**Background**

A supplier to machine builders wants a floor-standing six-axis robot arm on a mobile carriage, with a long placing tool. Builders set it beside presses and machining centres, where it reaches in, picks up a light part and carries it to the next station. When a line changes, the robot moves with the work.

**Goals**

- Reach 1,611 mm from the first axis to the wrist centre, all round the base.
- Carry 10 kg at the flange, tool included, and 0.5 kg at the tool's pad.
- Work with the pad at least 900 mm to the side of the flange axis.
- With the arm at standstill, raise and lower the pad by 350 mm without tilting it.
- Turn the three main axes at 140°/s or more.
- Return to a flange position within ±0.1 mm.
- Hold arm and load up when current or air fails.
- Let one person change the tool with one spanner.

**Constraints**

- 100 a year, at a works cost of at most €30,000 without the control cabinet, which stands apart.
- Tool flange to ISO 9409-1-40-4-M6, so that builders can fit their own tools.
- Supply: 400 V, 8.8 kW, and shop air at 6 bar.
- IP65, against coolant splash and oil mist.
- Rolled by hand on a level hall floor. The arm must also lift off its carriage on a fork truck with tines of 150 × 50 mm.
- Carriage, with everything that touches the floor, within 1.2 × 1.2 m. Whole machine at most 650 kg.
- The maker has a general machine and welding shop with an assembly hall. Its suppliers cast, forge, mould, extrude, stamp, print, cut, fold and heat-treat, and sell catalogue drives and pneumatics.

**Design reasoning**

**What the brief asks of each axis**

1. **Arm lengths.** I put the second axis 260 mm out from the first, then a link of 680 mm and a forearm of 670 mm, offset 35 mm. Reach is 260 + 680 + √(670² + 35²) = 1,611 mm.

2. **Holding loads.** With the arm stretched out and the tool on, I estimate 726 N m at A2, 178 at A3, 47 at A4 and A5, and 17 at A6. A1 stands upright and only accelerates. These estimates are still to be tested.

**Keeping weight off the shoulder**

3. **Wrist motors behind the elbow.** Motors at the wrist would need no long shafts. But each weighs 2.5 kg. Moving two of them from behind the elbow, 0.45 m from A2 with the arm stretched out, to the wrist at 1.35 m adds 2 × 2.5 × 9.81 × 0.9 = 44 N m. A2's gear is rated at 784 N m and has only 58 to spare, so little would be left to accelerate with. The motors therefore sit behind A3 and drive three concentric shafts: tubes of 30 and 20 mm, and a 10 mm shaft.

4. **Aluminium for what moves.** Column, link arm, arm housing, wrist fork and swing head are A356. Iron with the same walls weighs about 2.6 times as much. The base stands still and is ductile iron.

**Gears that don't lose the position**

5. **Cycloidal reducers at A1 to A3.** Planetary gearboxes cost less, but 3 arcminutes of play at 1,611 mm is 1.4 mm, against ±0.1 mm allowed. The cycloidal units also bring the main bearings. Strain wave gears suit the slim wrist, in cases made to order.

| Axis | Held (est.), N m | Gear rated / peak, N m | Motor, N m × ratio |
|---|---|---|---|
| A1 | none | 1,078 / 2,695 | 10 × 161 |
| A2 | 726 | 784 / 1,960 | 10 × 121 |
| A3 | 178 | 412 / 1,029 | 5 × 121 |
| A4 | 47 | 80 / 178 | 1.5 × 80 |
| A5 | 47 | 87 / 204 | 1.5 × 101 |
| A6 | 17 | 33 / 73 | 1.5 × 50 |

Every motor reaches its gear's rating if the drive is 69% efficient. At 156°/s, A1's motor turns at 156 × 161 / 6 = 4,186 rpm.

6. **Brakes.** Each motor has a spring-applied brake. The 1 N m wrist brakes hold 80, 101 and 50 N m at A4, A5 and A6. That is above the load and below each gear's peak, so they slip before a gear is hurt.

7. **A stop that allows a full turn.** A fixed stop on A1 would end the travel short of 360°. Here a lug on the column pushes a slider along a rod on the base, which gives ±185°.

**Lifting the pad while the arm stands still**

8. **A parallelogram, not a slide.** A 350 mm slide with a 100 mm carriage needs 450 mm of ground rail exposed to coolant. Two bars on pins in plain acetal bushes do without it. They are 560 mm long between pins and 110 mm apart. A 100 mm cylinder stroke on a 135 mm tail swings them from 12.7° on one side of square to 32.6° on the other. The pad moves 560 × (sin 12.7° + sin 32.6°) = 425 mm and stays parallel.

9. **A standard cylinder.** An electric actuator with a brake costs more, and air is there anyway. The 63 mm bore gives 1,870 N out and 1,680 N in at 6 bar. A valve that closes without current shuts air into both chambers, so the boom stays up.

10. **One nut.** An M12 draw bar pulls the tool onto its adapter, and four 4 mm dowels take the twist. Common cable ties on the tool's lines would have to be cut at each change. Ties of plastic-covered wire, 2.5 mm thick, pass the 8 mm eyes on the tool and untwist by hand.

**Standing firm, yet rolling away**

11. **Anchored feet, not a wide frame.** I estimate that a hard stop of A2 tilts the machine with 4 kN m. To resist that by weight alone, the supports must stand 4,000 / (560 × 9.81) = 0.73 m out, or 1.46 m across. That breaks the 1.2 m limit. So the frame is 870 mm square, and four drop-down feet take two M16 anchors each.

12. **Castors with pads.** Each carries 560 × 9.81 / 4 = 1.4 kN on average, of 4.9 kN rated. Wound down, the pads lift the wheels 19 mm clear and level the machine. The feet rise 52 mm in their slots for rolling.

13. **Fork pockets on the column.** Each is open 184 × 85 mm, so the tines enter easily. The arm then lifts off its carriage.

**Hoses round six turning axes**

14. The cables loop round the pedestal in the base. One 32 mm conduit then runs inside the link arm to the elbow and wrist motors. A second runs outside with the tool's air and signals. On the forearm it passes round a sprung slider with 255 mm of travel, which pays out 510 mm as the wrist turns.

**Making, at 100 a year**

- *Sand castings:* base, column, link arm, arm housing, fork, swing head, wrist covers and resolver box. Metal dies wouldn't pay back at this number. Most of their faces have 1.5° of draft, and machined faces start with about 3 mm of stock.
- *Laser-cut plate, folded or welded:* carriage, feet, fork plates, junction and retraction boxes, hose brackets, tool plates. New shapes need no tooling.
- *Turned parts:* shafts, pulleys, wrist neck and mount, flange, tool spindle.
- *Sawn sections:* frame rails and the tool's bars and uprights. Tool holes that must line up are reamed after welding.
- *Bought:* motors, reducers, bearings, seals, belts, mitre gears, castors, cylinder, valves, connectors.

**Assembly and service**

1. Join column and base through the A1 reducer, then fit the A1 motor.
2. Add the A2 reducer and motor, the link arm, the arm housing and the A3 motor.
3. Screw the wrist mount to the forearm while its screws lie open. Add neck, fork, swing head, belts and covers.
4. Fit the rear pulleys, belts and wrist motors.
5. Fit fork pockets, clamps and retraction box. Build the tool on the bench and draw it onto its adapter.
6. Lay the cables, varnish all five earth joints once they are tight, fill the oil and close the covers.
7. Lift the arm onto the carriage, bolt it down, level, anchor and zero it.

For service, a window in the base opens the cable loop. Every axis has a seat for a zeroing gauge.

**Check against the brief**

- *Reach 1,611 mm, all round:* met; A1 turns ±185°. Tool and fork pockets rule out some poses.
- *10 kg at the flange, 0.5 kg at the pad:* the first is to be tested, the second is missed so far. Tool, pad load and hose bracket come to about 9.1 kg, and A2 is then at 93% of its rating. The other 0.9 kg at the flange adds 0.9 × 9.81 × 1.47 = 13 N m, or 94% in all; weigh the moving parts to confirm it. Nothing grips a part at the pad yet, as the tool's air serves only the cylinder. A gripper with its own line must be added.
- *Pad 900 mm aside:* met, 1,075 mm at the worst end of the stroke.
- *Lift 350 mm:* met, 425 mm. On its arc the pad also moves up to 88 mm sideways.
- *140°/s:* geared for 156°/s; to be tested under load. At 140°/s, A1's motor turns at 3,757 rpm, but its 3 kW and 10 N m meet at 2,865; its maker must confirm the higher speed.
- *±0.1 mm:* to be tested.
- *Holds without current or air:* the brakes exceed the estimated loads. The boom rests on trapped air, which is springy; to be tested.
- *Tool change with one spanner:* met. An 18 mm spanner undoes the nut; plugs, air hoses and the ties on the tool come off by hand.
- *Flange:* met, with four M6 on a 40 mm circle, 50 mm spigot, 25 mm bore and 6 mm pin hole.
- *400 V, 8.8 kW:* to be tested. The motors' ratings add up to 9.6 kW, so the controller must be set to cap the whole machine's draw at 8.8 kW.
- *6 bar:* met. Even with all 9.1 kg at the bars' outer pins and its shortest lever, 109 mm, the cylinder needs 9.1 × 9.81 × 560 / 109 = 459 N of its 1,680.
- *IP65:* missed for the base drum and junction box, which drain and hold sheathed cables, earth leads, air hoses and closed sockets. Gear and belt rooms, motors, plugs and resolver box are sealed for it; to be tested. All five earth joints, three of them in the open on column, link arm and arm housing, are coated with polyurethane varnish against coolant. Before release, every socket and cable entry in drum and junction box must also hold IP65 by itself; both rooms can then go on draining. Still to be worked out is how to seal the back of the motor inlet, where six cables and two earth leads share one 32 mm gland, and that of the tool's signal socket, which takes three cables.
- *Rolling and fork truck:* the feet clear the floor by 33 mm and the pockets take the tines, which the truck must spread to 870 mm between their middles; hand force to be tested.
- *Footprint:* met, 1,020 × 959 mm with the castors trailing outward.
- *650 kg:* met at an estimated 560 kg.
- *€30,000:* not costed; suppliers' prices for 100 a year are still to be gathered. Sand castings, plate, the standard cylinder and catalogue drives serve it; the wrist gears' special cases work against it.

Still open:

- The machine must be anchored before it runs, as a hard stop could tip it over. Before release it needs an interlock that blocks the drives until the feet are anchored; this is missed so far. Still to be worked out are what senses that all eight anchors are tight, and how its signal joins the cabinet's two stop channels.
- A stalled stroke can press with about 1,870 × 135 / 560 = 450 N until the wrist gives way, so the robot works behind a fence. About 1.1 m aside, that puts 495 N m on the wrist, above its gears' peaks, so its drives need torque limits below these.
- With the cylinder's foot turned to the far side, it meets the hose clamp at A5 = −50°; A6 must turn first, and the controller has to enforce that.
- Sweeping the full ranges of A3 and A4 in every cycle shortens the hoses' life. Buyers must still be asked how far and how often they'll swing them, for a life test to match.

Three changes due before release aren't in the model yet: the interlock, the pad's gripper, and drum and junction box sockets and cable entries that hold IP65 by themselves.

design.py (build123d, millimetres) builds the pieces and their assembly, and ends with product, the parts list, where each made piece names the folder of its shop programs. Part 1 of 6:

FILE: design.py
"""Floor-mounted six-axis robot of 10 kg and 1,611 mm, with its mobile carriage, hose package and parallelogram tool."""

import math
from functools import cache
from typing import NamedTuple

from build123d import *


# ---------------------------------------------------------------- Axes
CARRIAGE_HEIGHT = 220  # floor to the robot's mounting face
BASE_HEIGHT = 405  # mounting face to the column plate
SHOULDER_HEIGHT, SHOULDER_OUT = 675, 260  # mounting face and A1 to A2
LINK_LENGTH = 680  # A2 to A3
FOREARM_LENGTH, FOREARM_OFFSET = 670, 35  # A3 to the wrist centre
FLANGE_DISTANCE = 115  # wrist centre to the flange face
LINK_FLOOR, ARM_HALF = -170, 53  # the middle plane to the floors of the link arm's recesses, and to the sides of the arm housing
POSE = {"A1": 0, "A2": -90, "A3": 90, "A4": 0, "A5": 90, "A6": 45}
LIMITS = {"A1": (-185, 185), "A2": (-155, 35), "A3": (-130, 154), "A4": (-350, 350), "A5": (-130, 130), "A6": (-350, 350)}

# The product stands on the floor at z = 0. The places of its links are turned over about x, with z toward the floor.
BASE = Location(Plane((0, 0, CARRIAGE_HEIGHT), x_dir=(1, 0, 0), z_dir=(0, 0, -1)))
COLUMN = BASE * Pos(0, 0, -BASE_HEIGHT)
LINK = BASE * Pos(-SHOULDER_OUT, 0, -SHOULDER_HEIGHT)
ARM = LINK * Pos(0, 0, -LINK_LENGTH)
WRIST = ARM * Pos(-FOREARM_LENGTH, 0, FOREARM_OFFSET)
TOOL = WRIST * Pos(0, 0, FLANGE_DISTANCE) * Rot(0, 0, POSE["A6"])

# ---------------------------------------------------------------- Shop standards
DRAFT, STOCK = 1.5, 3  # sand castings: degrees, machining stock
LEAD_IN = 0.4  # chamfer on turned edges and on the mouths of seats
RAMP_ANGLE, RAMP_LENGTH = 20, 2.5  # the mouth of a seat that an O-ring enters
RAMP_RISE = RAMP_LENGTH * math.tan(math.radians(RAMP_ANGLE))
SLIP, RUN, PILOT_PLAY = 0.02, 0.06, 0.12  # taken off the shaft of a slip fit, a running fit and a large pilot
PRESS = 0.02  # added to the shaft of a press fit; bearings take half of it
PITCH = {3: 0.5, 4: 0.7, 5: 0.8, 6: 1, 8: 1.25, 10: 1.5, 12: 1.75, 16: 1.5, 20: 2.5}  # ISO 261; M16 is the piston rod's fine thread
CLEARANCE = {3: 3.4, 4: 4.5, 5: 5.5, 6: 6.6, 8: 9, 10: 11, 12: 13.5, 20: 22}  # ISO 273
HEAD = {3: 5.5, 4: 7, 5: 8.5, 6: 10, 8: 13, 10: 16, 12: 18, 20: 30}  # cap heads across, hexagons across flats
KEY = {3: 2.5, 4: 3, 5: 4, 6: 5, 8: 6, 10: 8, 12: 10}
COUNTERBORE = {3: 6, 4: 7.5, 5: 9.5, 6: 11, 8: 14, 10: 17.5, 12: 20, 20: 46}
DRILL_POINT = 140
GAUGE_THREAD, NOTCH_D = 6, 5  # on every axis
SEAM = 1.5
UP, DOWN, REAR, FRONT, FAR, NEAR = (0, 0, 1), (0, 0, -1), (1, 0, 0), (-1, 0, 0), (0, 1, 0), (0, -1, 0)  # along the axes of the place at hand
NEAR_SIDE, FAR_SIDE = (0, 1, 0), (0, -1, 0)  # the links' NEAR and FAR in the product's frame
HERE, FLIP = Location(), Rot(180, 0, 0)


# ---------------------------------------------------------------- Places and patterns
def facing(way, x=0.0, y=0.0, z=0.0):
    """A place whose z points that way; its x stays x, or is y if it faces along x."""
    return Location(Plane((x, y, z), x_dir=FAR if way[0] else REAR, z_dir=way))


def along(distance):
    return Pos(0, 0, distance)


def polar(radius, angle):
    return radius * math.cos(math.radians(angle)), radius * math.sin(math.radians(angle))


def ring(diameter, count, first=None):
    """Points on a pitch circle; unless told, they straddle the x axis."""
    first = 180 / count if first is None else first
    return [polar(diameter / 2, first + 360 * k / count) for k in range(count)]


def corners(width, height):
    return [(i * width / 2, j * height / 2) for i, j in ((1, 1), (-1, 1), (-1, -1), (1, -1))]


def pair(distance):
    return [(-distance / 2, 0), (distance / 2, 0)]


def spread(places, points):
    """The pattern of points on one place, or on each of several."""
    return [place * Pos(x, y) for place in (places if isinstance(places, list) else [places]) for x, y in points]


def point(place, x=0.0, y=0.0, z=0.0):
    return [round(v, 9) for v in (place * Pos(x, y, z)).position]


def heading(place, way=UP):
    return [round(v, 5) for v in ((place * Pos(*way)).position - place.position).normalized()]


# ---------------------------------------------------------------- Sketches
def outline(points):
    """A closed sketch through (x, y) or (x, y, corner radius)."""
    if sum(a[0] * b[1] - a[1] * b[0] for a, b in zip(points, [*points[1:], points[0]])) < 0:
        points = points[::-1]
    with BuildSketch() as shape:
        Polygon(*[p[:2] for p in points], align=None)
        for x, y, radius in (p for p in points if len(p) == 3 and p[2]):
            fillet(shape.vertices().sort_by_distance((x, y, 0))[0], radius)
    return shape.sketch


def oblong(x0, x1, y0, y1, radius=0):
    return [(x0, y0, radius), (x1, y0, radius), (x1, y1, radius), (x0, y1, radius)]


def mirrored(half):
    """An outline that is symmetric about the x axis, from its upper half."""
    return [*half, *[(p[0], -p[1], *p[2:]) for p in reversed(half)]]


def disc(diameter, x=0.0, y=0.0):
    with BuildSketch() as shape, Locations((x, y)):
        Circle(diameter / 2)
    return shape.sketch


def sector(inner, outer, first, last, radius=3):
    """Part of a ring between two radii and two angles, with round corners."""
    with BuildSketch() as shape:
        with BuildLine():
            arcs = [CenterArc((0, 0), r, first, last - first) for r in (inner, outer)]
            for share in (0, 1):
                Line(arcs[0] @ share, arcs[1] @ share)
        make_face()
        fillet(shape.vertices(), radius)
    return shape.sketch


def two_rounds(first, second, distance):
    """Two radii, at the origin and that far along -y, joined by their tangents."""
    lean = -math.degrees(math.asin((first - second) / distance))
    (ax, ay), (bx, by) = polar(first, lean), polar(second, lean)
    with BuildSketch() as shape:
        with BuildLine():
            ThreePointArc((ax, ay), (0, first), (-ax, ay))
            Line((-ax, ay), (-bx, by - distance))
            ThreePointArc((-bx, by - distance), (0, -distance - second), (bx, by - distance))
            Line((bx, by - distance), (ax, ay))
        make_face()
    return shape.sketch


class Turned(NamedTuple):
    """A round piece as steps (diameter, from z, to z); a pair of diameters is a cone."""

    outside: list
    inside: list = ()
    grooves: list = ()
    bore_grooves: list = ()

    def chain(self, side):
        """(diameter, z) along the outside (1) or the bore (-1), with a lead-in on every square edge."""
        steps, points = self.outside if side > 0 else self.inside, []
        ends = [d if isinstance(d, tuple) else (d, d) for d, _, _ in steps]
        for k, ((d0, d1), (_, z0, z1)) in enumerate(zip(ends, steps)):
            before = side * (d0 - ends[k - 1][1]) if k else math.inf
            after = side * (d1 - ends[k + 1][0]) if k + 1 < len(steps) else math.inf
            cut = 2 * side * LEAD_IN
            points += [(d0 - cut, z0), (d0, z0 + LEAD_IN)] if before > 4 * LEAD_IN and d0 == d1 else [(d0, z0)]
            points += [(d1, z1 - LEAD_IN), (d1 - cut, z1)] if after > 4 * LEAD_IN and d0 == d1 else [(d1, z1)]
        return list(dict.fromkeys(points))

    def section(self):
        bore = self.chain(-1) or [(0, self.outside[0][1]), (0, self.outside[-1][2])]
        return half_section(self.chain(1) + bore[::-1])


def half_section(points):
    """The sketch to revolve about z, through (diameter, z) or (diameter, z, corner radius)."""
    return Plane.XZ * outline([(p[0] / 2, *p[1:]) for p in points])


def band(outer, inner, z0, z1):
    """The section of a plain ring."""
    return half_section(oblong(inner, outer, z0, z1))


def slab(shape, height, edge=0.0, taper=DRAFT):
    """A sketch raised with draft, its top edge rounded."""
    with BuildPart() as raised:
        extrude(shape, height, dir=UP)
        draft(raised.faces().filter_by(Plane.XY, reverse=True), Plane.XY, taper)
        if edge:
            fillet(raised.faces().sort_by(Axis.Z)[-1].edges(), edge)
    return raised.part


def from_parting(shape, near, far, edge=0.0, taper=DRAFT):
    """A side view (x, z) drawn out from the parting at y = 0, toward the viewer and away."""
    return (facing(NEAR) * slab(shape, near, edge, taper)).fuse((facing(NEAR) * slab(shape, far, edge, taper)).mirror(Plane.XZ))


def rod(place, diameter, z0, z1):
    return Solid.make_cylinder(diameter / 2, z1 - z0, Plane(place * along(z0)))


def block(x0, x1, y0, y1, z0, z1):
    return Solid.make_box(x1 - x0, y1 - y0, z1 - z0, Plane((x0, y0, z0)))


# ---------------------------------------------------------------- Machined features
class Cut(NamedTuple):
    """A machined feature that goes down from its place.

    kind: drill, tap, ream, counterbore, countersink, bore, seat (a milled recess that fits), gland (a seat with a ramp for an O-ring),
    recess (one that doesn't fit), face.
    size: a diameter, or the width and length of a face. cored: the hole that a seat or recess opens out.
    """

    kind: str
    place: Location
    size: object
    depth: float
    through: bool = False
    cored: float = 0

    @property
    def drill_size(self):
        return {"tap": round(self.size - PITCH.get(self.size, 0), 1), "ream": self.size - 0.2}.get(self.kind, self.size)

    @property
    def drill_depth(self):
        """Of the drill's full diameter."""
        return self.depth + (0 if self.through else {"tap": 2 * PITCH.get(self.size, 0), "ream": 1}.get(self.kind, 0))


def cuts(kind, places, size, depth, through=False, cored=0):
    return [Cut(kind, place, size, depth, through, cored) for place in (places if isinstance(places, list) else [places])]


def faced(place, size, stock=STOCK + 1, cored=0):
    """Takes the stock off a face: a round one, or (width, length)."""
    return cuts("face" if isinstance(size, tuple) else "recess", place * along(stock), size, stock, cored=cored)


def gauge_seat(place, wall):
    """The zeroing gauge is screwed into it; its feeler drops into a notch when the axis stands at POSE."""
    return cuts("tap", place, GAUGE_THREAD, wall, True)


def notch(place):
    return cuts("drill", place, 2, 3) + cuts("countersink", place, NOTCH_D, 2)


def seam(diameter, z):
    """A fine groove round a turned piece."""
    return diameter - SEAM, z - SEAM / 2, z + SEAM / 2


def own(place, *features):
    """Features given in the product's frame, as the piece at that place has them."""
    return [cut._replace(place=place.inverse() * cut.place) for group in features for cut in group]


@cache
def cutter(kind, size, depth, through):
    """The metal that a feature takes away."""
    cut = Cut(kind, HERE, size, depth, through)
    if kind == "face":
        return block(-size[0] / 2, size[0] / 2, -size[1] / 2, size[1] / 2, -depth, 0)
    wall, tip = [(size, 0), (size, -depth)], depth
    if kind == "countersink":
        wall = [(size, 0), (size - 2 * depth, -depth)]
    elif kind == "seat":
        wall = [(size + 2 * LEAD_IN, 0), (size, -LEAD_IN), (size, -depth)]
    elif kind == "gland":
        wall = [(size + 2 * RAMP_RISE, 0), (size, -RAMP_LENGTH), (size, -depth)]
    elif kind in ("drill", "tap", "ream") and not through:
        wall += [(cut.drill_size, -depth), (cut.drill_size, -cut.drill_depth)]
        tip = cut.drill_depth + cut.drill_size / 2 / math.tan(math.radians(DRILL_POINT / 2))
    with BuildPart() as hole:
        revolve(half_section(list(dict.fromkeys([(0, 0), *wall, (0, -tip)]))), Axis.Z)
    return hole.part


def machine(features):
    """Cuts the features from the piece that is being built: faces first, then seats, then holes."""
    for kinds in (("face", "recess"), ("seat", "gland", "bore"), ("counterbore", "countersink"), ("drill", "tap", "ream")):
        tools = [c.place * cutter(c.kind, c.size, c.depth, c.through) for c in features if c.kind in kinds]
        if tools:
            add(tools, mode=Mode.SUBTRACT)


class Screws(NamedTuple):
    """Like screws. A place lies under each head, its z toward the head; grip is what they pass before their thread."""

    name: str
    standard: str
    d: int
    length: int
    places: list
    grip: float

    def first(self, count, skip=0):
        return self._replace(places=self.places[skip:skip + count])

    def clear(self, sunk=0.0, start=0.0, end=None):
        """Clearance holes, with the counterbore or countersink for the head."""
        holes = cuts("drill", [p * along(-start) for p in self.places], CLEARANCE[self.d], (end or self.grip) - start, True)
        if sunk:
            holes += cuts("counterbore", [p * along(sunk) for p in self.places], COUNTERBORE[self.d], sunk)
        if self.standard == "ISO10642" and not start:
            holes += cuts("countersink", self.places, 2.24 * self.d, 0.62 * self.d)
        return holes

    def clear_from_behind(self):
        return cuts("drill", [p * along(-self.grip) * FLIP for p in self.places], CLEARANCE[self.d], self.grip, True)

    def tapped(self, through=0.0):
        """Tapped holes: blind, or through a wall so thick."""
        depth = through or math.ceil(self.length - self.grip + 1.5 * PITCH[self.d])
        return cuts("tap", [p * along(-self.grip) for p in self.places], self.d, depth, bool(through))

    def fitted(self):
        return placed(self.places, make_screw(self.standard, self.d, self.length))


def placed(places, piece):
    return [place * piece for place in places]


# ---------------------------------------------------------------- Sheet metal
class Panel(NamedTuple):
    """A flat of a folded piece: its outline, round holes (x, y, d), windows, and the folds on its edges."""

    points: list
    holes: list = ()
    windows: list = ()
    folds: list = ()

    def sketch(self):
        with BuildSketch() as flat:
            add(outline(self.points))
            for opening in [*(disc(d, x, y) for x, y, d in self.holes), *map(outline, self.windows)]:
                add(opening, mode=Mode.SUBTRACT)
        return flat.sketch


class Fold(NamedTuple):
    """A flange to the left of the edge from start to end, folded up by angle; its panel has x along the edge."""

    start: tuple
    end: tuple
    angle: float
    radius: float
    panel: Panel

    def edge(self):
        return Pos(*self.start) * Rot(0, 0, math.degrees(math.atan2(self.end[1] - self.start[1], self.end[0] - self.start[0])))

    def centre(self, thickness):
        return thickness + self.radius if self.angle > 0 else -self.radius

    def beyond(self, thickness):
        return self.edge() * along(self.centre(thickness)) * Rot(self.angle, 0, 0) * along(-self.centre(thickness))


def fold_up(panel, thickness, place=HERE):
    """Adds a panel and its flanges to the piece that is being built."""
    extrude(place * panel.sketch(), thickness)
    for fold in panel.folds:
        edge = place * fold.edge()
        cut_edge = edge * (Plane.XZ * outline(oblong(0, math.dist(fold.start, fold.end), 0, thickness)))
        axis = Axis((edge * along(fold.centre(thickness))).position, Plane(edge).x_dir * math.copysign(1, fold.angle))
        revolve(cut_edge, axis, abs(fold.angle))
        fold_up(fold.panel, thickness, place * fold.beyond(thickness))


# ---------------------------------------------------------------- The three commonest kinds of piece
def plate(panel, thickness, features=()):
    """Flat or folded sheet with its machined holes."""
    with BuildPart() as piece:
        fold_up(panel, thickness)
        machine(features)
    return piece.part


def turned(profile, features=()):
    """A revolved profile with its machined holes."""
    with BuildPart() as piece:
        revolve(profile.section(), Axis.Z)
        for groove in profile.grooves:
            revolve(band(2 * groove[0], *groove), Axis.Z, mode=Mode.SUBTRACT)
        for diameter, *span in profile.bore_grooves:
            revolve(band(diameter, 0, *span), Axis.Z, mode=Mode.SUBTRACT)
        machine(features)
    return piece.part


def round_plate(outer, inner, thickness, features=()):
    """A disc, ring or length of round tube."""
    with BuildPart() as piece:
        revolve(band(outer, inner, 0, thickness), Axis.Z)
        machine(features)
    return piece.part


def tube_section(width, height, wall, radius):
    """A box tube's section, across x."""
    with BuildSketch(Plane.YZ) as section:
        RectangleRounded(width, height, radius)
        add(outline(oblong(wall - width / 2, width / 2 - wall, wall - height / 2, height / 2 - wall, radius - wall)), mode=Mode.SUBTRACT)
    return section.sketch


# ---------------------------------------------------------------- Standard parts
BEARINGS = {"6800": (10, 19, 5), "6804": (20, 32, 7), "6805": (25, 37, 7), "6806": (30, 42, 7), "63802": (15, 24, 7)}  # bore, outside, width
NUT_HEIGHT = {4: 3.2, 6: 5.2, 8: 6.8, 12: 10.8}
PLAIN_WASHER, HEAVY_WASHER, SEALING_RING = (24, 13, 2.5), (35, 13, 5), (14, 10.2, 1)  # ISO 7089 and DIN 6340 for M12, DIN 7603 for M10
BONDED_SEAL = (10, 6.7, 1)  # for M6: a steel washer with a rubber lip in its bore
LOCK_WASHER = (11, 6.4, 0.7)  # DIN 6798 A for M6, pressed flat; its teeth bite through paint
E_CLIPS = {8: (16, 1), 12: (23, 1.3)}  # DIN 6799 by groove: outside, thickness
SPACER_THREAD, SPACER_STUD, SPACER_TAP = 6, 8, 14
RUBBER_PRESS = 0.2  # on the diameter of a seal or plug


@cache
def make_screw(standard, d, length):
    tip = min(0.12 * d, 0.6)
    shank = [(0, -length), (d - 2 * tip, -length), (d, tip - length)]
    head = {
        "ISO4762": [(d, 0), (HEAD[d], 0), (HEAD[d], 0.9 * d), (HEAD[d] - 0.18 * d, d), (0, d)],
        "ISO7380": [(d, 0), (1.8 * d, 0), (1.8 * d, 0.1 * d), (1.4 * d, 0.42 * d), (0.8 * d, 0.55 * d), (0, 0.55 * d)],
        "ISO10642": [(d, -0.62 * d), (2.24 * d, 0), (0, 0)],
    }.get(standard, [(d, 0), (0, 0)])
    with BuildPart() as screw:
        revolve(half_section(shank + head), Axis.Z)
        with BuildSketch(Plane.XY.offset(head[-1][1])):
            flats = {"ISO4017": HEAD[d], "ISO4762": KEY.get(d), "ISO4026": d / 2}.get(standard, 0.62 * d)
            RegularPolygon(flats / 2, 6, major_radius=False)
        if standard == "ISO4017":
            extrude(amount=0.63 * d)
        else:
            extrude(amount=-0.45 * d, mode=Mode.SUBTRACT)
    return screw.part


def make_nut(d):
    with BuildPart() as nut:
        with BuildSketch():
            RegularPolygon(HEAD[d] / 2, 6, major_radius=False)
            Circle(d / 2, mode=Mode.SUBTRACT)
        extrude(amount=NUT_HEIGHT[d])
    return nut.part


def make_bearing_ring(number, inner):
    bore, outside, width = BEARINGS[number]
    race = bore + 0.32 * (outside - bore)
    return round_plate(race, bore, width) if inner else round_plate(outside, race + 0.1, width)


def make_e_clip(groove):
    outside, thickness = E_CLIPS[groove]
    with BuildPart() as clip:
        with BuildSketch():
            Circle(outside / 2)
            Circle(groove / 2, mode=Mode.SUBTRACT)
            Rectangle(outside, 0.82 * groove, align=(Align.MIN, Align.CENTER), mode=Mode.SUBTRACT)
        extrude(amount=thickness)
    return clip.part


class Snaps(NamedTuple):
    """Like snap rings without lugs, by the root of their groove. Each lies on one side (1 or -1) of a face along the forearm."""

    name: str
    size: str
    root: float
    rim: float
    thickness: float
    faces: list

    def grooves(self):
        return [(self.root, *sorted((z, z + side * (self.thickness + 0.1)))) for z, side in self.faces]

    def fitted(self):
        return placed([WRIST_AXIS * along(min(z, z + side * self.thickness)) for z, side in self.faces], make_snap_ring(self))


def make_snap_ring(snaps):
    inner, outer = sorted((snaps.root, snaps.rim))
    with BuildPart() as snap:
        with BuildSketch():
            Circle(outer / 2)
            Circle(inner / 2, mode=Mode.SUBTRACT)
            Rectangle(outer, inner / (8 if snaps.rim > snaps.root else 2.2), align=(Align.MIN, Align.CENTER), mode=Mode.SUBTRACT)
        extrude(amount=snaps.thickness)
    return snap.part


class Seal(NamedTuple):
    """A radial shaft seal. Its lip and open side, at z = 0, face the oil."""

    name: str
    shaft: float
    outside: float
    width: float


def make_shaft_seal(seal):
    rim, step, width = seal.outside + RUBBER_PRESS, (seal.outside - seal.shaft) / 5, seal.width
    section = [(rim, 0), (rim, width), (seal.shaft + 0.7 * step, width), (seal.shaft - RUBBER_PRESS, 0.3 * width),
               (seal.shaft + step, 0.15 * width), (seal.shaft + 1.7 * step, 0.7 * width), (rim - 1.5 * step, 0.7 * width), (rim - 1.5 * step, 0)]
    with BuildPart() as lip_ring:
        revolve(half_section(section), Axis.Z)
    return lip_ring.part


def make_spacer_bolt(length, d=SPACER_THREAD):
    """A hexagon spacer with a stud below and a tapped hole above."""
    with BuildPart() as spacer:
        with BuildSketch():
            RegularPolygon(HEAD[d] / 2, 6, major_radius=False)
        extrude(amount=length)
        add(rod(HERE, d, -SPACER_STUD, 0))
        add(rod(HERE, d, length - SPACER_TAP, length), mode=Mode.SUBTRACT)
    return spacer.part


# ---------------------------------------------------------------- Servomotors, with brake and resolver
class Motor(NamedTuple):
    """The flange face is at z = 0 and the shaft points to +z; the sockets stand on the +x side."""

    size: float
    corner: float
    length: float
    flange: float
    pilot: float
    circle: float
    hole: float
    shaft: float
    shaft_length: float
    key: float  # DIN 6885
    sockets: tuple  # behind the flange: power, resolver


MAIN_MOTOR = Motor(150, 45, 220, 14, 130, 165, 11, 24, 50, 8, (42, 74))  # IEC 60072 FF165
ELBOW_MOTOR = Motor(115, 33, 200, 12, 110, 130, 9, 19, 40, 6, (135, 170))  # IEC 60072 FF130
WRIST_MOTOR = Motor(75, 18, 168, 8, 70, 90, 6, 14, 30, 5, (62, 92))
MOTOR_PILOT, MOTOR_WALL, AIR_GAP, KEY_RISE = 3, 5, 0.5, 2
SOCKET_D, SOCKET_HEIGHT = 20, 16
STATOR_SPAN, BRAKE_SPAN, SHIELD_SPAN, RESOLVER_SPAN = (0.08, 0.6), (0.63, 0.78), (0.78, 0.84), (0.84, 0.95)  # shares of the length
INPUT_SCREW, INPUT_GRIP = (6, 30), 17  # it draws the input gear onto the shaft
ROTOR_SHARE = 0.56  # of the motor's size


def motor_span(motor, span):
    return -span[1] * motor.length, -span[0] * motor.length


def motor_socket(place, motor, which):
    return place * facing(REAR, motor.size / 2 + SOCKET_HEIGHT, 0, -motor.sockets[which])


def keyway(motor, z0, z1, spare=0.0):
    return block(0, motor.shaft / 2 + KEY_RISE + spare, -motor.key / 2, motor.key / 2, z0, z1)


def centre_thread(motor):
    return cuts("tap", along(motor.shaft_length), INPUT_SCREW[0], 16, True)  # DIN 332


def make_motor_housing(motor):
    with BuildPart() as housing:
        with BuildSketch() as body:
            Rectangle(motor.size, motor.size)
            chamfer(body.vertices(), motor.corner)
        extrude(amount=-motor.length)
        chamfer(housing.faces().sort_by(Axis.Z)[0].edges(), 1.5)
        with BuildSketch():
            Rectangle(motor.size, motor.size)
            Circle(0.58 * motor.circle, mode=Mode.INTERSECT)
            with Locations(*ring(motor.circle, 4)):
                Circle(motor.hole / 2, mode=Mode.SUBTRACT)
        extrude(amount=-motor.flange)
        add(rod(HERE, motor.pilot - RUN, 0, MOTOR_PILOT))
        add([rod(motor_socket(HERE, motor, k), SOCKET_D, -SOCKET_HEIGHT, 0) for k in (0, 1)])
        for span in ((STATOR_SPAN[0], SHIELD_SPAN[0]), (SHIELD_SPAN[1], 1 - MOTOR_WALL / motor.length)):
            add(rod(HERE, motor.size - 2 * MOTOR_WALL, *motor_span(motor, span)), mode=Mode.SUBTRACT)
        add(rod(HERE, motor.shaft + RUN, motor_span(motor, SHIELD_SPAN)[0], MOTOR_PILOT), mode=Mode.SUBTRACT)
    return housing.part


def make_motor_stator(motor):
    outer, bore = motor.size - 2 * MOTOR_WALL, ROTOR_SHARE * motor.size + 2 * AIR_GAP
    with BuildPart() as stator:
        revolve(band(outer, bore, *motor_span(motor, STATOR_SPAN)), Axis.Z)
        with BuildSketch(), PolarLocations((outer + bore) / 4 - 1, 12):
            Rectangle(0.3 * (outer - bore), 0.14 * bore)
        extrude(amount=-motor.length, mode=Mode.SUBTRACT)
    return stator.part


def make_motor_rotor(motor):
    back, front = motor_span(motor, STATOR_SPAN)
    with BuildPart() as rotor:
        add(rod(HERE, motor.shaft, motor_span(motor, RESOLVER_SPAN)[0], motor.shaft_length))
        add(rod(HERE, ROTOR_SHARE * motor.size, back + 2, front - 2))
        add(rod(HERE, motor.shaft + 4, motor_span(motor, SHIELD_SPAN)[1] + RUN, front - RUN))
        add(keyway(motor, 8, motor.shaft_length - 2))
        machine(centre_thread(motor))
    return rotor.part


def make_motor_brake(motor):
    with BuildPart() as brake:
        revolve(band(motor.size - 4 * MOTOR_WALL, motor.shaft + 4 + 2 * AIR_GAP, *motor_span(motor, BRAKE_SPAN)), Axis.Z)
    return brake.part


def make_motor_resolver(motor):
    with BuildPart() as resolver:
        revolve(band(motor.shaft + 28, motor.shaft + 2 * AIR_GAP, *motor_span(motor, RESOLVER_SPAN)), Axis.Z)
    return resolver.part


MOTOR_SCREW = {MAIN_MOTOR: (10, 25), ELBOW_MOTOR: (8, 25), WRIST_MOTOR: (5, 16)}


def motor_screws(name, places, motor):
    heads = spread([p * along(-motor.flange) * FLIP for p in places], ring(motor.circle, 4))
    return Screws(name, "ISO4762", *MOTOR_SCREW[motor], heads, motor.flange)


# ---------------------------------------------------------------- Cycloidal reducers of A1 to A3
class Cycloid(NamedTuple):
    """The carrier's face is at z = 0 and the motor lies toward +z, its flange at motor_at."""

    outside: float
    pilot: float
    carrier: float
    length: float
    flange: float
    case_holes: tuple  # circle, count, thread, screw length
    carrier_holes: tuple
    motor: Motor
    motor_at: float
    drained: bool = False  # oil leaves through the carrier, if that lies below

    @property
    def seat(self):
        return CASE_START + self.flange

    @property
    def body(self):
        return self.pilot - 12

    @property
    def o_ring(self):
        return self.pilot - 2 * O_RING_GROOVE[1]


CASE_START, CASE_PILOT, CARRIER_TAP = 13, 12, 20
O_RING_CORD, O_RING_AT, O_RING_GROOVE = 3, 5.5, (4, 2.5)  # on the pilot, squeezed by a sixth
A1_GEAR = Cycloid(244, 208, 176, 92, 20, (226, 12, 10, 35), (140, 12, 12, 35), MAIN_MOTOR, 145, True)
A2_GEAR = Cycloid(222, 190, 160, 84, 20, (206, 16, 8, 35), (112, 12, 10, 45), MAIN_MOTOR, 160)
A3_GEAR = Cycloid(190, 160, 132, 76, 17, (175, 16, 8, 30), (96, 12, 10, 45), ELBOW_MOTOR, 183)
DISC_START, DISC_WIDTH, DISC_COUNT, LOBES, RING_PIN, ECCENTRIC = 26, 10.5, 2, 39, 5, 1
DISC_PITCH = DISC_WIDTH + 1
DISC_END = DISC_START + DISC_PITCH + DISC_WIDTH
CRANKS, CRANK_D, CAM_D, PLANET_WIDTH, PINION_D, CARRIER_DRAIN = 3, 14, 22, 8, 18, 4
INPUT_HUB, HUB_CONE, HUB_PASSAGE = 35, 4, 46  # the cone leads the hub into the seal
SHAFT_SEAL = Seal("Shaft seal", INPUT_HUB, 55, 7)  # DIN 3760
MAIN_BEARING_WIDTH, MAIN_BEARING_DEPTH = 11, 9
MAIN_BEARINGS_AT = (DISC_START - 1 - MAIN_BEARING_WIDTH, DISC_END + 1)


def crank_points(gear, first=0):
    return ring(0.52 * gear.carrier, CRANKS, first)


def planet_start(gear):
    return gear.length - PLANET_WIDTH - 5


def case_screws(name, place, gear):
    circle, count, d, length = gear.case_holes
    return Screws(name, "ISO4762", d, length, spread(place * along(CASE_START) * FLIP, ring(circle, count)), gear.flange)


def carrier_screws(name, place, gear, grip):
    circle, count, d, length = gear.carrier_holes
    return Screws(name, "ISO4762", d, length, spread(place * along(-grip) * FLIP, ring(circle, count)), grip)


def carrier_threads(gear):
    circle, count, d, _ = gear.carrier_holes
    return cuts("tap", spread(FLIP, ring(circle, count)), d, CARRIER_TAP, True)


def make_cycloid_case(gear):
    bore = gear.carrier + 0.2
    with BuildPart() as case:
        steps = [(gear.carrier + 10, 5, CASE_START), (gear.outside, CASE_START, gear.seat),
                 (gear.pilot - PILOT_PLAY, gear.seat, gear.seat + CASE_PILOT - 1), (gear.body, gear.seat + CASE_PILOT - 1, gear.length)]
        revolve(Turned(steps, [(bore, 5, gear.length)]).section(), Axis.Z)
        revolve(along(gear.seat + O_RING_AT) * band(gear.pilot, gear.o_ring, -O_RING_GROOVE[0] / 2, O_RING_GROOVE[0] / 2), Axis.Z, mode=Mode.SUBTRACT)
        with BuildSketch(Plane.XY.offset(DISC_START - 0.9)), PolarLocations(bore / 2, LOBES + 1):
            Circle(RING_PIN / 2)
        extrude(amount=DISC_END - DISC_START + 1.8)
        machine(case_screws("", HERE, gear).clear())
    return case.part


def make_o_ring(inside):
    with BuildPart() as o_ring:
        Torus((inside + O_RING_CORD) / 2, O_RING_CORD / 2)
    return o_ring.part


def make_cycloid_carrier(gear):
    with BuildPart() as carrier:
        revolve(Turned([(gear.carrier - PILOT_PLAY, 0, MAIN_BEARINGS_AT[0])]).section(), Axis.Z)
        journal = gear.carrier - 2 * MAIN_BEARING_DEPTH
        add(rod(HERE, journal, MAIN_BEARINGS_AT[0], DISC_START))
        add([rod(Pos(x, y), CAM_D, DISC_START, DISC_END) for x, y in crank_points(gear, 180 / CRANKS)])
        add(rod(HERE, journal, DISC_END, planet_start(gear)))
        add(rod(HERE, gear.carrier - 4, MAIN_BEARINGS_AT[1] + MAIN_BEARING_WIDTH, planet_start(gear)))
        add([rod(Pos(x, y), CRANK_D, DISC_START - 4, gear.length) for x, y in crank_points(gear)], mode=Mode.SUBTRACT)
        add(rod(HERE, PINION_D + 1, 0 if gear.drained else DISC_END, gear.length), mode=Mode.SUBTRACT)
        if gear.drained:
            reach = (gear.carrier - MAIN_BEARING_DEPTH) / 2
            add(rod(facing(FAR, z=MAIN_BEARINGS_AT[0] - 1), CARRIER_DRAIN, -reach, reach), mode=Mode.SUBTRACT)
        machine(carrier_threads(gear))
    return carrier.part


def make_cycloid_bearing(gear):
    return round_plate(gear.carrier + 0.1, gear.carrier - 2 * MAIN_BEARING_DEPTH, MAIN_BEARING_WIDTH)


def make_cycloid_disc(gear):
    """The lobes stop at the tips of the ring pins."""
    tip, step = (gear.carrier - RING_PIN) / 2, 360 / LOBES
    with BuildPart() as wheel:
        with BuildSketch():
            with BuildLine():
                for k in range(2 * LOBES):
                    crest = tip - 2 * ECCENTRIC * (k % 2)
                    ThreePointArc(polar(tip - ECCENTRIC, step * k / 2), polar(crest, step * (k + 0.5) / 2), polar(tip - ECCENTRIC, step * (k + 1) / 2))
            make_face()
            with Locations((0, 0), *crank_points(gear)):
                Circle(CAM_D / 2, mode=Mode.SUBTRACT)
            with Locations(*crank_points(gear, 180 / CRANKS)):
                Circle(CAM_D / 2 + 2 * ECCENTRIC, mode=Mode.SUBTRACT)
        extrude(amount=DISC_WIDTH)
    return wheel.part


def make_cycloid_crank(gear):
    """A crankshaft with its planet wheel."""
    planet = 2 * math.hypot(*crank_points(gear)[0]) - PINION_D - 0.4
    with BuildPart() as crank:
        add(rod(HERE, CRANK_D, DISC_START - 4, planet_start(gear)))
        add(rod(HERE, CAM_D, DISC_START, DISC_END))
        add(rod(HERE, planet, planet_start(gear), planet_start(gear) + PLANET_WIDTH))
    return crank.part


def make_cycloid_input(gear):
    tip, hub, end = gear.motor_at - gear.motor.shaft_length, gear.length - 4, gear.motor_at - MOTOR_PILOT - 2
    with BuildPart() as pinion:
        revolve(Turned([(PINION_D, planet_start(gear) - 2, hub), ((INPUT_HUB - HUB_CONE, INPUT_HUB), hub, hub + HUB_CONE), (INPUT_HUB, hub + HUB_CONE, end)]).section(), Axis.Z)
        add([rod(HERE, gear.motor.shaft, tip, end), keyway(gear.motor, tip, end, 0.3)], mode=Mode.SUBTRACT)
        add([rod(HERE, CLEARANCE[INPUT_SCREW[0]], 0, tip), rod(HERE, COUNTERBORE[INPUT_SCREW[0]], 0, tip - INPUT_GRIP)], mode=Mode.SUBTRACT)
    return pinion.part


# ---------------------------------------------------------------- Strain wave gears of A4 to A6
class Wave(NamedTuple):
    """The hub's face is at z = 0; the case flange and the body follow toward +z."""

    outside: float
    body: float
    hub: float
    seat: float
    length: float
    case_holes: tuple  # circle, count, thread, screw length
    hub_holes: tuple  # circle, count, thread
    bore: float
    floor: float  # of the cup
    blanks: tuple = ()  # the places on the circle of case holes that have none


# High-torque gear sets of the catalogue sizes 25 and 20 (85 and 70 across). The housed catalogue units are too large for this wrist, so cases and hubs are to order.
WAVE_25 = Wave(110, 85, 84, 13, 38, (99, 12, 4, 14), (72, 8, 5), 32, 7)
NARROW_WAVE_25 = Wave(86, 85, 62, 9, 36, (75, 16, 4, 40), (52, 12, 5), 25, 5, (3, 4, 11, 12))  # screwed through its body, clear of the bore of A6
WAVE_20 = Wave(86, 70, 68, 9, 29, (78, 12, 3, 10), (58, 8, 4), 25, 3)
WAVE_PROUD, WAVE_TAP, GENERATOR_WIDTH, GENERATOR_SHARE = 2, 8, 11, 0.68


def wave_case_screws(name, place, gear):
    circle, count, d, length = gear.case_holes
    sunk = WAVE_PROUD + d + 0.4
    points = [p for k, p in enumerate(ring(circle, count)) if k not in gear.blanks]
    return Screws(name, "ISO4762", d, length, spread(place * along(sunk) * FLIP, points), (gear.seat if circle > gear.body else gear.length) - sunk)


def wave_hub_screws(name, place, gear, length, grip):
    circle, count, d = gear.hub_holes
    return Screws(name, "ISO4762", d, length, spread(place * along(-grip) * FLIP, ring(circle, count)), grip)


def wave_threads(gear):
    circle, count, d = gear.hub_holes
    return cuts("tap", spread(FLIP, ring(circle, count)), d, WAVE_TAP if circle > GENERATOR_SHARE * gear.body else gear.floor, True)


def make_wave_case(gear):
    """Circular spline and the outer race of the crossed roller bearing."""
    spline = GENERATOR_SHARE * gear.body + 2.4
    screws = wave_case_screws("", HERE, gear)
    section = [(gear.hub + 0.1, WAVE_PROUD), (gear.outside, WAVE_PROUD), (gear.outside, gear.seat), (gear.body - SLIP, gear.seat),
               (gear.body - SLIP, gear.length - LEAD_IN), (gear.body - 1, gear.length), (spline, gear.length),
               (spline, gear.seat - 0.3), (gear.hub + 0.1, gear.seat - 0.3), (gear.hub + 0.1, 6.6), (gear.hub + 3.3, 5), (gear.hub + 0.1, 3.4)]
    with BuildPart() as case:
        revolve(half_section(section), Axis.Z)
        machine(screws.clear(sunk=screws.d + 0.4))
    return case.part


def make_wave_hub(gear):
    """Flexspline cup and the inner race."""
    cup = GENERATOR_SHARE * gear.body + 0.2
    section = [(gear.bore, 0), (gear.hub - SLIP, 0), (gear.hub - SLIP, 3.5), (gear.hub + 3, 5), (gear.hub - SLIP, 6.5),
               (gear.hub - SLIP, gear.seat - 0.4), (cup + 2, gear.seat - 0.4), (cup + 2, gear.length), (cup, gear.length),
               (cup, gear.floor), (gear.bore, gear.floor)]
    with BuildPart() as hub:
        revolve(half_section(section), Axis.Z)
        machine(wave_threads(gear))
    return hub.part


def flatted(diameter):
    """A bore with the flat that drives it, on +x."""
    with BuildSketch() as bore:
        Circle(diameter / 2)
        with Locations((diameter - FLAT_DEPTH, 0)):
            Rectangle(diameter, diameter, mode=Mode.SUBTRACT)
    return bore.sketch


FLAT_DEPTH = 0.8


def make_wave_generator(gear, bore, hub=0):
    """Its hub reaches back to the shaft's bearing."""
    front = gear.length - GENERATOR_WIDTH
    with BuildPart() as generator:
        add([rod(HERE, GENERATOR_SHARE * gear.body, front, gear.length), rod(HERE, bore + 3.8, front, gear.length + hub)])
        extrude(flatted(bore), gear.length + hub, mode=Mode.SUBTRACT)
    return generator.part


# ---------------------------------------------------------------- Hose clamps
HOSE_BORE, HOSE_D = 32, 43  # both conduits: the outer to the tool, the inner through the link arm to the motors
CLAMP_LENGTH, CLAMP_WIDTH, CLAMP_AXIS, CLAMP_HOLES, CLAMP_CORNER, CLAMP_GRIP = 74, 28, 30, 60, 14, 40


def clamp_screws(name, places, length=50, under=0):
    return Screws(name, "ISO4762", 5, length, spread([p * along(CLAMP_GRIP) for p in places], pair(CLAMP_HOLES)), CLAMP_GRIP + under)


def make_hose_clamp():
    """It stands on z = 0, and the hose runs along y. Its two halves are one solid."""
    with BuildPart() as clamp:
        with BuildSketch(Plane.XZ) as side:
            with Locations((0, CLAMP_AXIS)):
                Rectangle(CLAMP_LENGTH, 2 * CLAMP_AXIS)
            chamfer(side.vertices().group_by(Axis.Y)[-1], CLAMP_CORNER)
            add(disc(HOSE_D, 0, CLAMP_AXIS), mode=Mode.SUBTRACT)
        extrude(amount=CLAMP_WIDTH / 2, both=True)
        machine(clamp_screws("", [HERE]).clear(sunk=2 * CLAMP_AXIS - CLAMP_GRIP))
    return clamp.part


# ================================================================ Carriage (z from the mounting face toward the floor)
PLATE = 20
BOX_SIDE, BOX_DEPTH = 700, 120
FRAME_SIDE, RAIL, RAIL_WALL, RAIL_RADIUS = 870, 60, 5, 7
DECK_WINDOW, MOUNT_WINDOW = 560, 180
FRAME_TOP = 2 * PLATE + RAIL
CROSS_RAIL, CROSS_RAIL_AT, CROSS_RAIL_LENGTH = 40, 275, FRAME_SIDE - 2 * RAIL
STUDS_X, STUD_PROUD = (-322, 107, 211), 15
CORNER_PLATE, CORNER_THICKNESS, CORNER_AT = (200, 112), 12, (385, 393)
CASTOR_PLATE, CASTOR_THICKNESS, CASTOR_HOLES, CASTOR_HEIGHT, CASTOR_BODY, CASTOR_BODY_TOP = 90, 5, 70, 104, 72, 86
WHEEL_D, WHEEL_WIDTH, WHEEL_TRAIL, WHEEL_AXLE = 63, 28, 55, 10
# The carriage rolls with its feet raised. At its place the castors' pads are wound down to lift and level it, then the feet are dropped and anchored.
CASTOR_THREAD, CASTOR_SPINDLE, CASTOR_DISC = 20, 55, (40, 5)  # the pad's self-locking spindle, and the disc that the rubber is bonded to
CASTOR_RECESS = 8  # the pad is wound up into it to let the wheel roll
BRACKET_WIDTH, BRACKET_REACH, BRACKET_HEIGHT, BRACKET_THICKNESS, GUSSET, GUSSET_TOE = 120, 75, 170, 15, 12, 14
BRACKET_BOLTS, BRACKET_SLOT, ANCHOR_HOLE = 80, 52, 18
CRUSH_TUBE_D, CRUSH_TUBE_WALL = 20, 3  # they carry the bolts' clamping force through the rail
FOOT, FOOT_THICKNESS, FOOT_BOLTS = (500, 436), 15, (446, 382)
FOOT_PIN, FOOT_PIN_PROUD, DIAMOND_LAND, DIAMOND_SHANK, FOOT_PIN_POINTS = 16, 12, 2, 12, mirrored([(-228, 125)])
SKIM = 1  # milled off the mounting face after welding
APRON_BORE, APRON_NOTCH = 446, (296, 138)
APRON_SCREWS_X = (60, 300)

CARRIAGE = BASE * along(-SKIM)
BOTH_ENDS = [CARRIAGE, CARRIAGE * Rot(0, 0, 180)]
SIDE_RAILS = [p * Pos(0, (RAIL - FRAME_SIDE) / 2, FRAME_TOP - RAIL / 2) for p in BOTH_ENDS]
END_RAILS = [p * Rot(0, 0, 90) * Pos(0, (RAIL - FRAME_SIDE) / 2, FRAME_TOP - RAIL / 2) for p in BOTH_ENDS]
CROSS_RAILS = [CARRIAGE * Pos(0, side * CROSS_RAIL_AT, FRAME_TOP - RAIL / 2) for side in (1, -1)]
BOX_WALLS = [p * facing(NEAR, 0, PLATE - BOX_SIDE / 2) for p in BOTH_ENDS]
APRONS = [p * along(-BOX_DEPTH) for p in BOTH_ENDS]
CORNER_PLATES = spread(CARRIAGE * along(FRAME_TOP - CORNER_THICKNESS), corners(2 * CORNER_AT[0], 2 * CORNER_AT[1]))
CASTORS = [p * along(CORNER_THICKNESS) for p in CORNER_PLATES]
CASTOR_PADS = [p * along(CARRIAGE_HEIGHT + SKIM - FRAME_TOP - CASTOR_HEIGHT) for p in CASTORS]  # wound down to the floor
CASTOR_NUT = cuts("tap", along(CASTOR_BODY_TOP - CASTOR_RECESS), CASTOR_THREAD, CASTOR_SPINDLE + 1, True)
WHEEL = facing(REAR, 0, -WHEEL_TRAIL, CASTOR_HEIGHT - WHEEL_D / 2 - 2)
BRACKETS = [p * Pos(FRAME_SIDE / 2, y, CARRIAGE_HEIGHT + SKIM - BRACKET_THICKNESS) for p in BOTH_ENDS for y in (-CROSS_RAIL_AT, CROSS_RAIL_AT)]
BRACKET_BOLT_DROP = CARRIAGE_HEIGHT + SKIM - BRACKET_THICKNESS - FRAME_TOP + RAIL / 2

CASTOR_SCREWS = Screws("Castor screw", "ISO7380", 8, 16, spread([p * along(CASTOR_THICKNESS) for p in CASTORS], corners(CASTOR_HOLES, CASTOR_HOLES)), CASTOR_THICKNESS)
BRACKET_SCREWS = Screws("Bracket bolt", "ISO4017", 12, 90, spread([p * facing(FRONT, -RAIL, 0, -BRACKET_BOLT_DROP) for p in BRACKETS], pair(BRACKET_BOLTS)),
                        RAIL + BRACKET_THICKNESS + PLAIN_WASHER[2])
BRACKET_WASHERS = [p * along(-BRACKET_SCREWS.grip) for p in BRACKET_SCREWS.places]
EARTH_STUDS = Screws("Earth stud", "ISO4017", 8, 25, [CROSS_RAILS[x > 0] * Pos(x, 0, RAIL / 2 + STUD_PROUD) for x in STUDS_X], STUD_PROUD)  # for the building's earth leads
FOOT_SCREWS = Screws("Foot bolt", "ISO4017", 20, 40, spread(BASE * along(-FOOT_THICKNESS) * FLIP, corners(*FOOT_BOLTS)), FOOT_THICKNESS)
APRON_SCREWS = Screws("Apron screw", "ISO10642", 8, 35, spread([p * FLIP for p in APRONS], [(x, y) for x in APRON_SCREWS_X for y, _ in pair(BOX_SIDE - PLATE)]), PLATE)


def rebates(start):
    """Where the corner plates lie flush in a rail."""
    length = FRAME_SIDE / 2 - start + 2
    return cuts("face", spread(along(RAIL / 2), pair(2 * start + length)), (length, RAIL + 24), CORNER_THICKNESS)

SIDE_RAIL_CUTS = rebates(CORNER_AT[0] - CORNER_PLATE[0] / 2)
END_RAIL_CUTS = rebates(CORNER_AT[1] - CORNER_PLATE[1] / 2) + own(END_RAILS[0], cuts("drill", BRACKET_SCREWS.places[:4], CRUSH_TUBE_D, RAIL, True))
CROSS_RAIL_CUTS = cuts("tap", [Pos(x, 0, RAIL / 2) for x in STUDS_X], EARTH_STUDS.d, RAIL_WALL, True)
DECK = Panel(corners(FRAME_SIDE, FRAME_SIDE), windows=[[(x, y, 2 * PLATE) for x, y in corners(DECK_WINDOW, DECK_WINDOW)]])
MOUNTING_PLATE = Panel(corners(BOX_SIDE, BOX_SIDE), [(0, 0, MOUNT_WINDOW)])
FOOT_PINS = spread(BASE, FOOT_PIN_POINTS)
MOUNTING_FACE = [(x, y, 6) for x, y in corners(FOOT[0] + 24, FOOT[1] + 16)]
MOUNTING_FIXTURE_HOLES = cuts("drill", spread(FLIP, corners(400, 510)), CLEARANCE[8], PLATE, True)
MOUNTING_PLATE_CUTS = own(CARRIAGE, FOOT_SCREWS.tapped(through=PLATE - SKIM), *[cuts("ream", p * FLIP, d, PLATE - SKIM, True) for p, d in zip(FOOT_PINS, (FOOT_PIN, DIAMOND_SHANK))])
BOX_WALL = Panel(oblong(-BOX_SIDE / 2, BOX_SIDE / 2, PLATE - BOX_DEPTH, 0))
BOX_WALL_CUTS = own(BOX_WALLS[0], [cut for cut in APRON_SCREWS.tapped() if cut.place.position.Y > 0])
APRON_PLATE = Panel(oblong(0.25, BOX_SIDE / 2, -BOX_SIDE / 2, BOX_SIDE / 2), [(0, 0, APRON_BORE)], [oblong(0, APRON_NOTCH[0], -APRON_NOTCH[1], APRON_NOTCH[1], 10)])
APRON_CUTS = own(APRONS[0], APRON_SCREWS.first(4).clear())
CORNER_PLATE_CUTS = own(CORNER_PLATES[0], CASTOR_SCREWS.first(4).tapped(through=CORNER_THICKNESS))
LEG_LENGTH = BRACKET_HEIGHT - BRACKET_THICKNESS


def frame_rail(features):
    half = FRAME_SIDE / 2
    with BuildPart() as rail:
        extrude(tube_section(RAIL, RAIL, RAIL_WALL, RAIL_RADIUS), half, both=True)
        mitres = [(-half - 1, -RAIL / 2 - 1), (half + 1, -RAIL / 2 - 1), (0, half - RAIL / 2)]
        extrude(outline(mitres), RAIL, both=True, mode=Mode.INTERSECT)
        machine(features)
    return rail.part


def make_side_rail():
    return frame_rail(SIDE_RAIL_CUTS)


def make_end_rail():
    return frame_rail(END_RAIL_CUTS)


def make_cross_rail():
    with BuildPart() as rail:
        extrude(tube_section(CROSS_RAIL, RAIL, RAIL_WALL, RAIL_RADIUS), CROSS_RAIL_LENGTH / 2, both=True)
        machine(CROSS_RAIL_CUTS)
    return rail.part


def make_crush_tube():
    return round_plate(CRUSH_TUBE_D, CRUSH_TUBE_D - 2 * CRUSH_TUBE_WALL, RAIL)


def make_deck():
    return plate(DECK, PLATE)


def make_mounting_plate():
    with BuildPart() as mounting:
        add(plate(MOUNTING_PLATE, PLATE, MOUNTING_FIXTURE_HOLES + MOUNTING_PLATE_CUTS))
        extrude(outline(MOUNTING_FACE), SKIM, mode=Mode.SUBTRACT)
    return mounting.part


def make_diamond_pin():
    """Its head bears only across the line of the two pins, so their distance may scatter."""
    tip = FOOT_PIN / 2 + DIAMOND_LAND * math.sqrt(3) / 2
    with BuildPart() as pin:
        extrude(outline([(tip, 0), (0, tip / math.sqrt(3)), (-tip, 0), (0, -tip / math.sqrt(3))]) & disc(FOOT_PIN - 0.03), FOOT_PIN_PROUD)
        add(rod(HERE, DIAMOND_SHANK + PRESS, FOOT_PIN_PROUD, FOOT_PIN_PROUD + DIAMOND_SHANK))
    return pin.part


def make_box_wall():
    return plate(BOX_WALL, PLATE, BOX_WALL_CUTS)


def make_apron():
    return plate(APRON_PLATE, PLATE, APRON_CUTS)


def make_corner_plate():
    return plate(Panel(corners(*CORNER_PLATE)), CORNER_THICKNESS, CORNER_PLATE_CUTS)


def make_bracket_leg():
    """Dropped to the floor, it has the bolts in the upper ends of its slots, so it holds the carriage down on metal."""
    with BuildPart() as leg:
        with BuildSketch():
            Rectangle(BRACKET_WIDTH, LEG_LENGTH, align=(Align.CENTER, Align.MAX))
            with Locations(*[(x, BRACKET_SLOT / 2 - BRACKET_BOLT_DROP) for x, _ in pair(BRACKET_BOLTS)]):
                SlotCenterToCenter(BRACKET_SLOT, CLEARANCE[BRACKET_SCREWS.d], rotation=90, mode=Mode.SUBTRACT)
        extrude(amount=BRACKET_THICKNESS)
    return leg.part


def make_bracket_head():
    anchors = [((BRACKET_REACH + BRACKET_THICKNESS) / 2, side * (BRACKET_WIDTH + GUSSET) / 4, ANCHOR_HOLE) for side in (1, -1)]
    return plate(Panel(oblong(0, BRACKET_REACH, -BRACKET_WIDTH / 2, BRACKET_WIDTH / 2), anchors), BRACKET_THICKNESS)


def make_bracket_gusset():
    heel = BRACKET_THICKNESS
    return plate(Panel([(heel, 0), (BRACKET_REACH, 0), (BRACKET_REACH, -GUSSET_TOE), (heel + GUSSET_TOE, -LEG_LENGTH), (heel, -LEG_LENGTH)]), GUSSET)


def make_castor_frame():
    with BuildPart() as frame:
        extrude(outline([(x, y, 8) for x, y in corners(CASTOR_PLATE, CASTOR_PLATE)]), CASTOR_THICKNESS)
        add(rod(HERE, CASTOR_BODY - 6, 0, 12))
        extrude(along(12) * two_rounds(CASTOR_BODY / 2, WHEEL_WIDTH / 2 + 6, WHEEL_TRAIL), CASTOR_BODY_TOP - 12)
        add(block(-WHEEL_WIDTH / 2 - 0.2, WHEEL_WIDTH / 2 + 0.2, -CASTOR_PLATE, WHEEL_D / 2 - WHEEL_TRAIL + 1, 30, CASTOR_HEIGHT), mode=Mode.SUBTRACT)
        add(rod(WHEEL, WHEEL_AXLE, -WHEEL_WIDTH / 2 - 9, WHEEL_WIDTH / 2 + 9))
        for side in (WHEEL, WHEEL * Rot(0, 180, 0)):  # on each cheek a rib, and the axle's hexagon
            with BuildSketch(Plane(side * along(WHEEL_WIDTH / 2 + 1))):
                add(outline(oblong(-WHEEL_AXLE, WHEEL_AXLE, 14 - WHEEL.position.Z, WHEEL_AXLE + 1, WHEEL_AXLE - 1)))
            extrude(amount=9)
            with BuildSketch(Plane(side * along(WHEEL_WIDTH / 2 + 10))):
                RegularPolygon(HEAD[8] / 2, 6, major_radius=False)
            extrude(amount=4)
        machine(own(CASTORS[0], CASTOR_SCREWS.first(4).clear()) + cuts("recess", along(CASTOR_BODY_TOP), CASTOR_BODY - 5, CASTOR_RECESS) + CASTOR_NUT)
    return frame.part


def make_castor_spindle():
    """Without the thumb wheel that turns it."""
    return turned(Turned([(CASTOR_THREAD, CASTOR_BODY_TOP - CASTOR_SPINDLE, CASTOR_BODY_TOP), (CASTOR_DISC[0], CASTOR_BODY_TOP, CASTOR_BODY_TOP + CASTOR_DISC[1])]))


def make_castor_pad():
    with BuildPart() as pad:
        revolve(half_section([(0, CASTOR_BODY_TOP), (CASTOR_BODY - 6, CASTOR_BODY_TOP), (CASTOR_BODY - 6, CASTOR_HEIGHT, 5), (0, CASTOR_HEIGHT)]), Axis.Z)
        add(rod(along(CASTOR_RECESS) * WHEEL, WHEEL_D + 4, -WHEEL_WIDTH / 2 - 1, WHEEL_WIDTH / 2 + 1), mode=Mode.SUBTRACT)
        add(rod(along(CASTOR_BODY_TOP), CASTOR_DISC[0], 0, CASTOR_DISC[1]), mode=Mode.SUBTRACT)
    return pad.part


def make_castor_wheel():
    half, bore = WHEEL_WIDTH / 2, WHEEL_AXLE + RUN
    with BuildPart() as wheel:
        revolve(half_section([(bore, -half), (WHEEL_D, -half, 6), (WHEEL_D, half, 6), (bore, half)]), Axis.Z)
    return wheel.part


# ================================================================ Base and its boxes (z from the mounting face toward the floor)
DRUM_D, DRUM_RIM, DRUM_RIM_SPAN, DRUM_END = 430, 436, (-379, -396), 2 - BASE_HEIGHT
IRON_WALL, FOOT_WEB, FOOT_RELIEF, PEDESTAL_D, PEDESTAL_FLOOR, CARRIER_PILOT = 10, 18, (380, 6), 200, 18, 3
JUNCTION_FACE, JUNCTION_WIDTH, JUNCTION_SPAN, BOX_SHEET = 287, 266, (-40, -318), 3
LID_WIDTH, LID_SPAN, LID_SCREW_INSET = 226, (-122, -286), 9
PAD_FACE, PAD_HEIGHT = 219, 22
CABLE_WINDOW = (190, -46, -116)  # width, and its edges along z
RESOLVER_BOX, RESOLVER_BOX_DEPTH, RESOLVER_BOX_WALL, RESOLVER_BOX_NOTCH = 160, 87, 4, 48
RESOLVER_BOX_AT = (209, -209)
# The resolver lid stays on the junction box with its glands. The box slides between the lid's two flanges, and is screwed to them from above and below.
GASKET, GASKET_GAP, LID_FLANGE, LID_FLANGE_WALL, LID_FLANGE_HOLES = 3, 2, 24, 10, 15  # the foam free and squeezed; heights from the box's rim
GLAND_THREAD, RESOLVER_CABLE = 12, 5.4  # the cables slide through the slackened glands as the box is taken off its lid
BOARD_SIZE, BOARD_THICKNESS, BOARD_BOSS = (110, 110), 1.6, 8
BOARD_HOLES, BOARD_RESTS = mirrored([(38, 50), (6, 50)]), mirrored([(-50, 50)])
POST_LENGTH, POST_CIRCLE, POST_ANGLES = 100, 290, (37, 72, 107)  # tie posts of the cable loop
MOTOR_INLET, INLET_HOLES, INLET_WINDOW, INLET_FLANGE, INLET_HEIGHT = (43, 113), (32, 103), (35, 82), 4, 28  # size 16 B bulkhead housing
INLET_SHELL, INLET_GLAND = 22, (32, 40)  # its back is shut by a shell with a gland
SERVICE_WINDOW, SERVICE_COVER_ARC, SERVICE_COVER_LAP = (200, -140, -355), 64, 14  # the cable loop is laid and tied through it
# The column's rear lug pushes a slider along a rod onto a buffer, so A1 stops after more than a full turn
STOP_ROD_D, STOP_ROD_AT, STOP_TRAVEL, STOP_EAR, STOP_EAR_HALF = 25, (-244, -15, 41), 62, 20, 27
STOP_SLIDER, STOP_TOOTH, STOP_SLEEVE = (44, 40), (16, 16), (44, STOP_ROD_D - 0.3, 25)  # width and length; length and height; outside, bore and length
# A1 is filled beside its motor until oil covers the gear; the air above takes up its growth when warm.
# A clear hose in the level hole, behind the service cover, shows the level when it is held up, and drains the sump under the carrier when it is laid down.
OIL_SUMP, FACE_RING, FACE_RING_DEPTH = (90, 16), 100, 2.4  # bore and depth; the O-ring under the carrier, squeezed by a fifth
PLUG_THREAD = 10

A1 = COLUMN * facing(DOWN, z=120)
LEVEL_HOLE = A1 * Rot(180, 0, 0) * facing(FAR, 0, PEDESTAL_D / 2, (PEDESTAL_FLOOR + STOCK) / 2)
LEVEL_PLUG = Screws("Level plug", "ISO4026", PLUG_THREAD, 10, [LEVEL_HOLE * along(-1)], -1)
A1_CARRIER_SCREWS = carrier_screws("A1 carrier screw", A1, A1_GEAR, PEDESTAL_FLOOR)
PEDESTAL_END = (BASE.inverse() * A1).position.Z - CARRIER_PILOT
JUNCTION_MID, LID_MID = sum(JUNCTION_SPAN) / 2, sum(LID_SPAN) / 2
JUNCTION_BOX = BASE * facing(FRONT, JUNCTION_FACE, 0, JUNCTION_MID)
JUNCTION_LID = BASE * facing(REAR, JUNCTION_FACE, 0, LID_MID)
LID_HOLES = corners(LID_WIDTH - 2 * LID_SCREW_INSET, LID_SPAN[0] - LID_SPAN[1] - 2 * LID_SCREW_INSET)
BOX_SPACER_LENGTH = JUNCTION_FACE - BOX_SHEET - PAD_FACE
LID_SCREWS = Screws("Lid screw", "ISO7380", 6, 16, spread(JUNCTION_LID * along(BOX_SHEET + LOCK_WASHER[2]), LID_HOLES), 2 * BOX_SHEET + LOCK_WASHER[2])
KEEPER_HOLES = [(x - math.copysign(20, x), y) for x, y in LID_HOLES[::2]]  # these hold the box while its lid is off
BOX_SCREWS = Screws("Junction box screw", "ISO10642", 4, 10, spread(JUNCTION_LID, KEEPER_HOLES), BOX_SHEET)
PADS = BASE * facing(REAR, PAD_FACE, 0, LID_MID)
EARTH_POINT, RING_TERMINAL = PADS * Pos(10, LID_HOLES[2][1]), 0.8
EARTH_SEAT, EARTH_STUD_PROUD = LOCK_WASHER[2] + NUT_HEIGHT[6], 16  # an earth lead's ring lies between two nuts
BONDING_POINTS = [EARTH_POINT, COLUMN * facing(DOWN, 16, 190, -26), LINK * facing(NEAR, 46, LINK_FLOOR, -66), ARM * facing(FAR, 10, ARM_HALF, -84)]  # one on each casting
BONDING_STUDS = Screws("Bonding stud", "ISO4026", 6, 25, [p * along(EARTH_STUD_PROUD) for p in BONDING_POINTS], EARTH_STUD_PROUD)


def studs(name, places, d=SPACER_THREAD):
    """Spacer bolts."""
    return Screws(name, "spacer", d, SPACER_STUD, places, 0)


BOX_SPACERS = studs("Box spacer", spread(PADS, LID_HOLES))
BOX_KEEPERS = studs("Thin box spacer", spread(PADS, KEEPER_HOLES), BOX_SCREWS.d)
BASE_POSTS = studs("Tie post", [BASE * facing(DOWN, *polar(POST_CIRCLE / 2, a), -FOOT_WEB) for a in POST_ANGLES])
BASE_FIXTURE_HOLES = cuts("drill", spread(along(-FOOT_RELIEF[1]), ring(FOOT_RELIEF[0] - 30, 4)), 6.6, FOOT_WEB - FOOT_RELIEF[1], True)
STOP_ROD = COLUMN * facing(FAR, *STOP_ROD_AT)
STOP_GAP = STOP_TRAVEL + STOP_SLIDER[1] / 2 + STOP_SLEEVE[2]
STOP_ROD_PROFILE = Turned([(STOP_ROD_D, -STOP_GAP - STOP_EAR, STOP_GAP + STOP_EAR)])
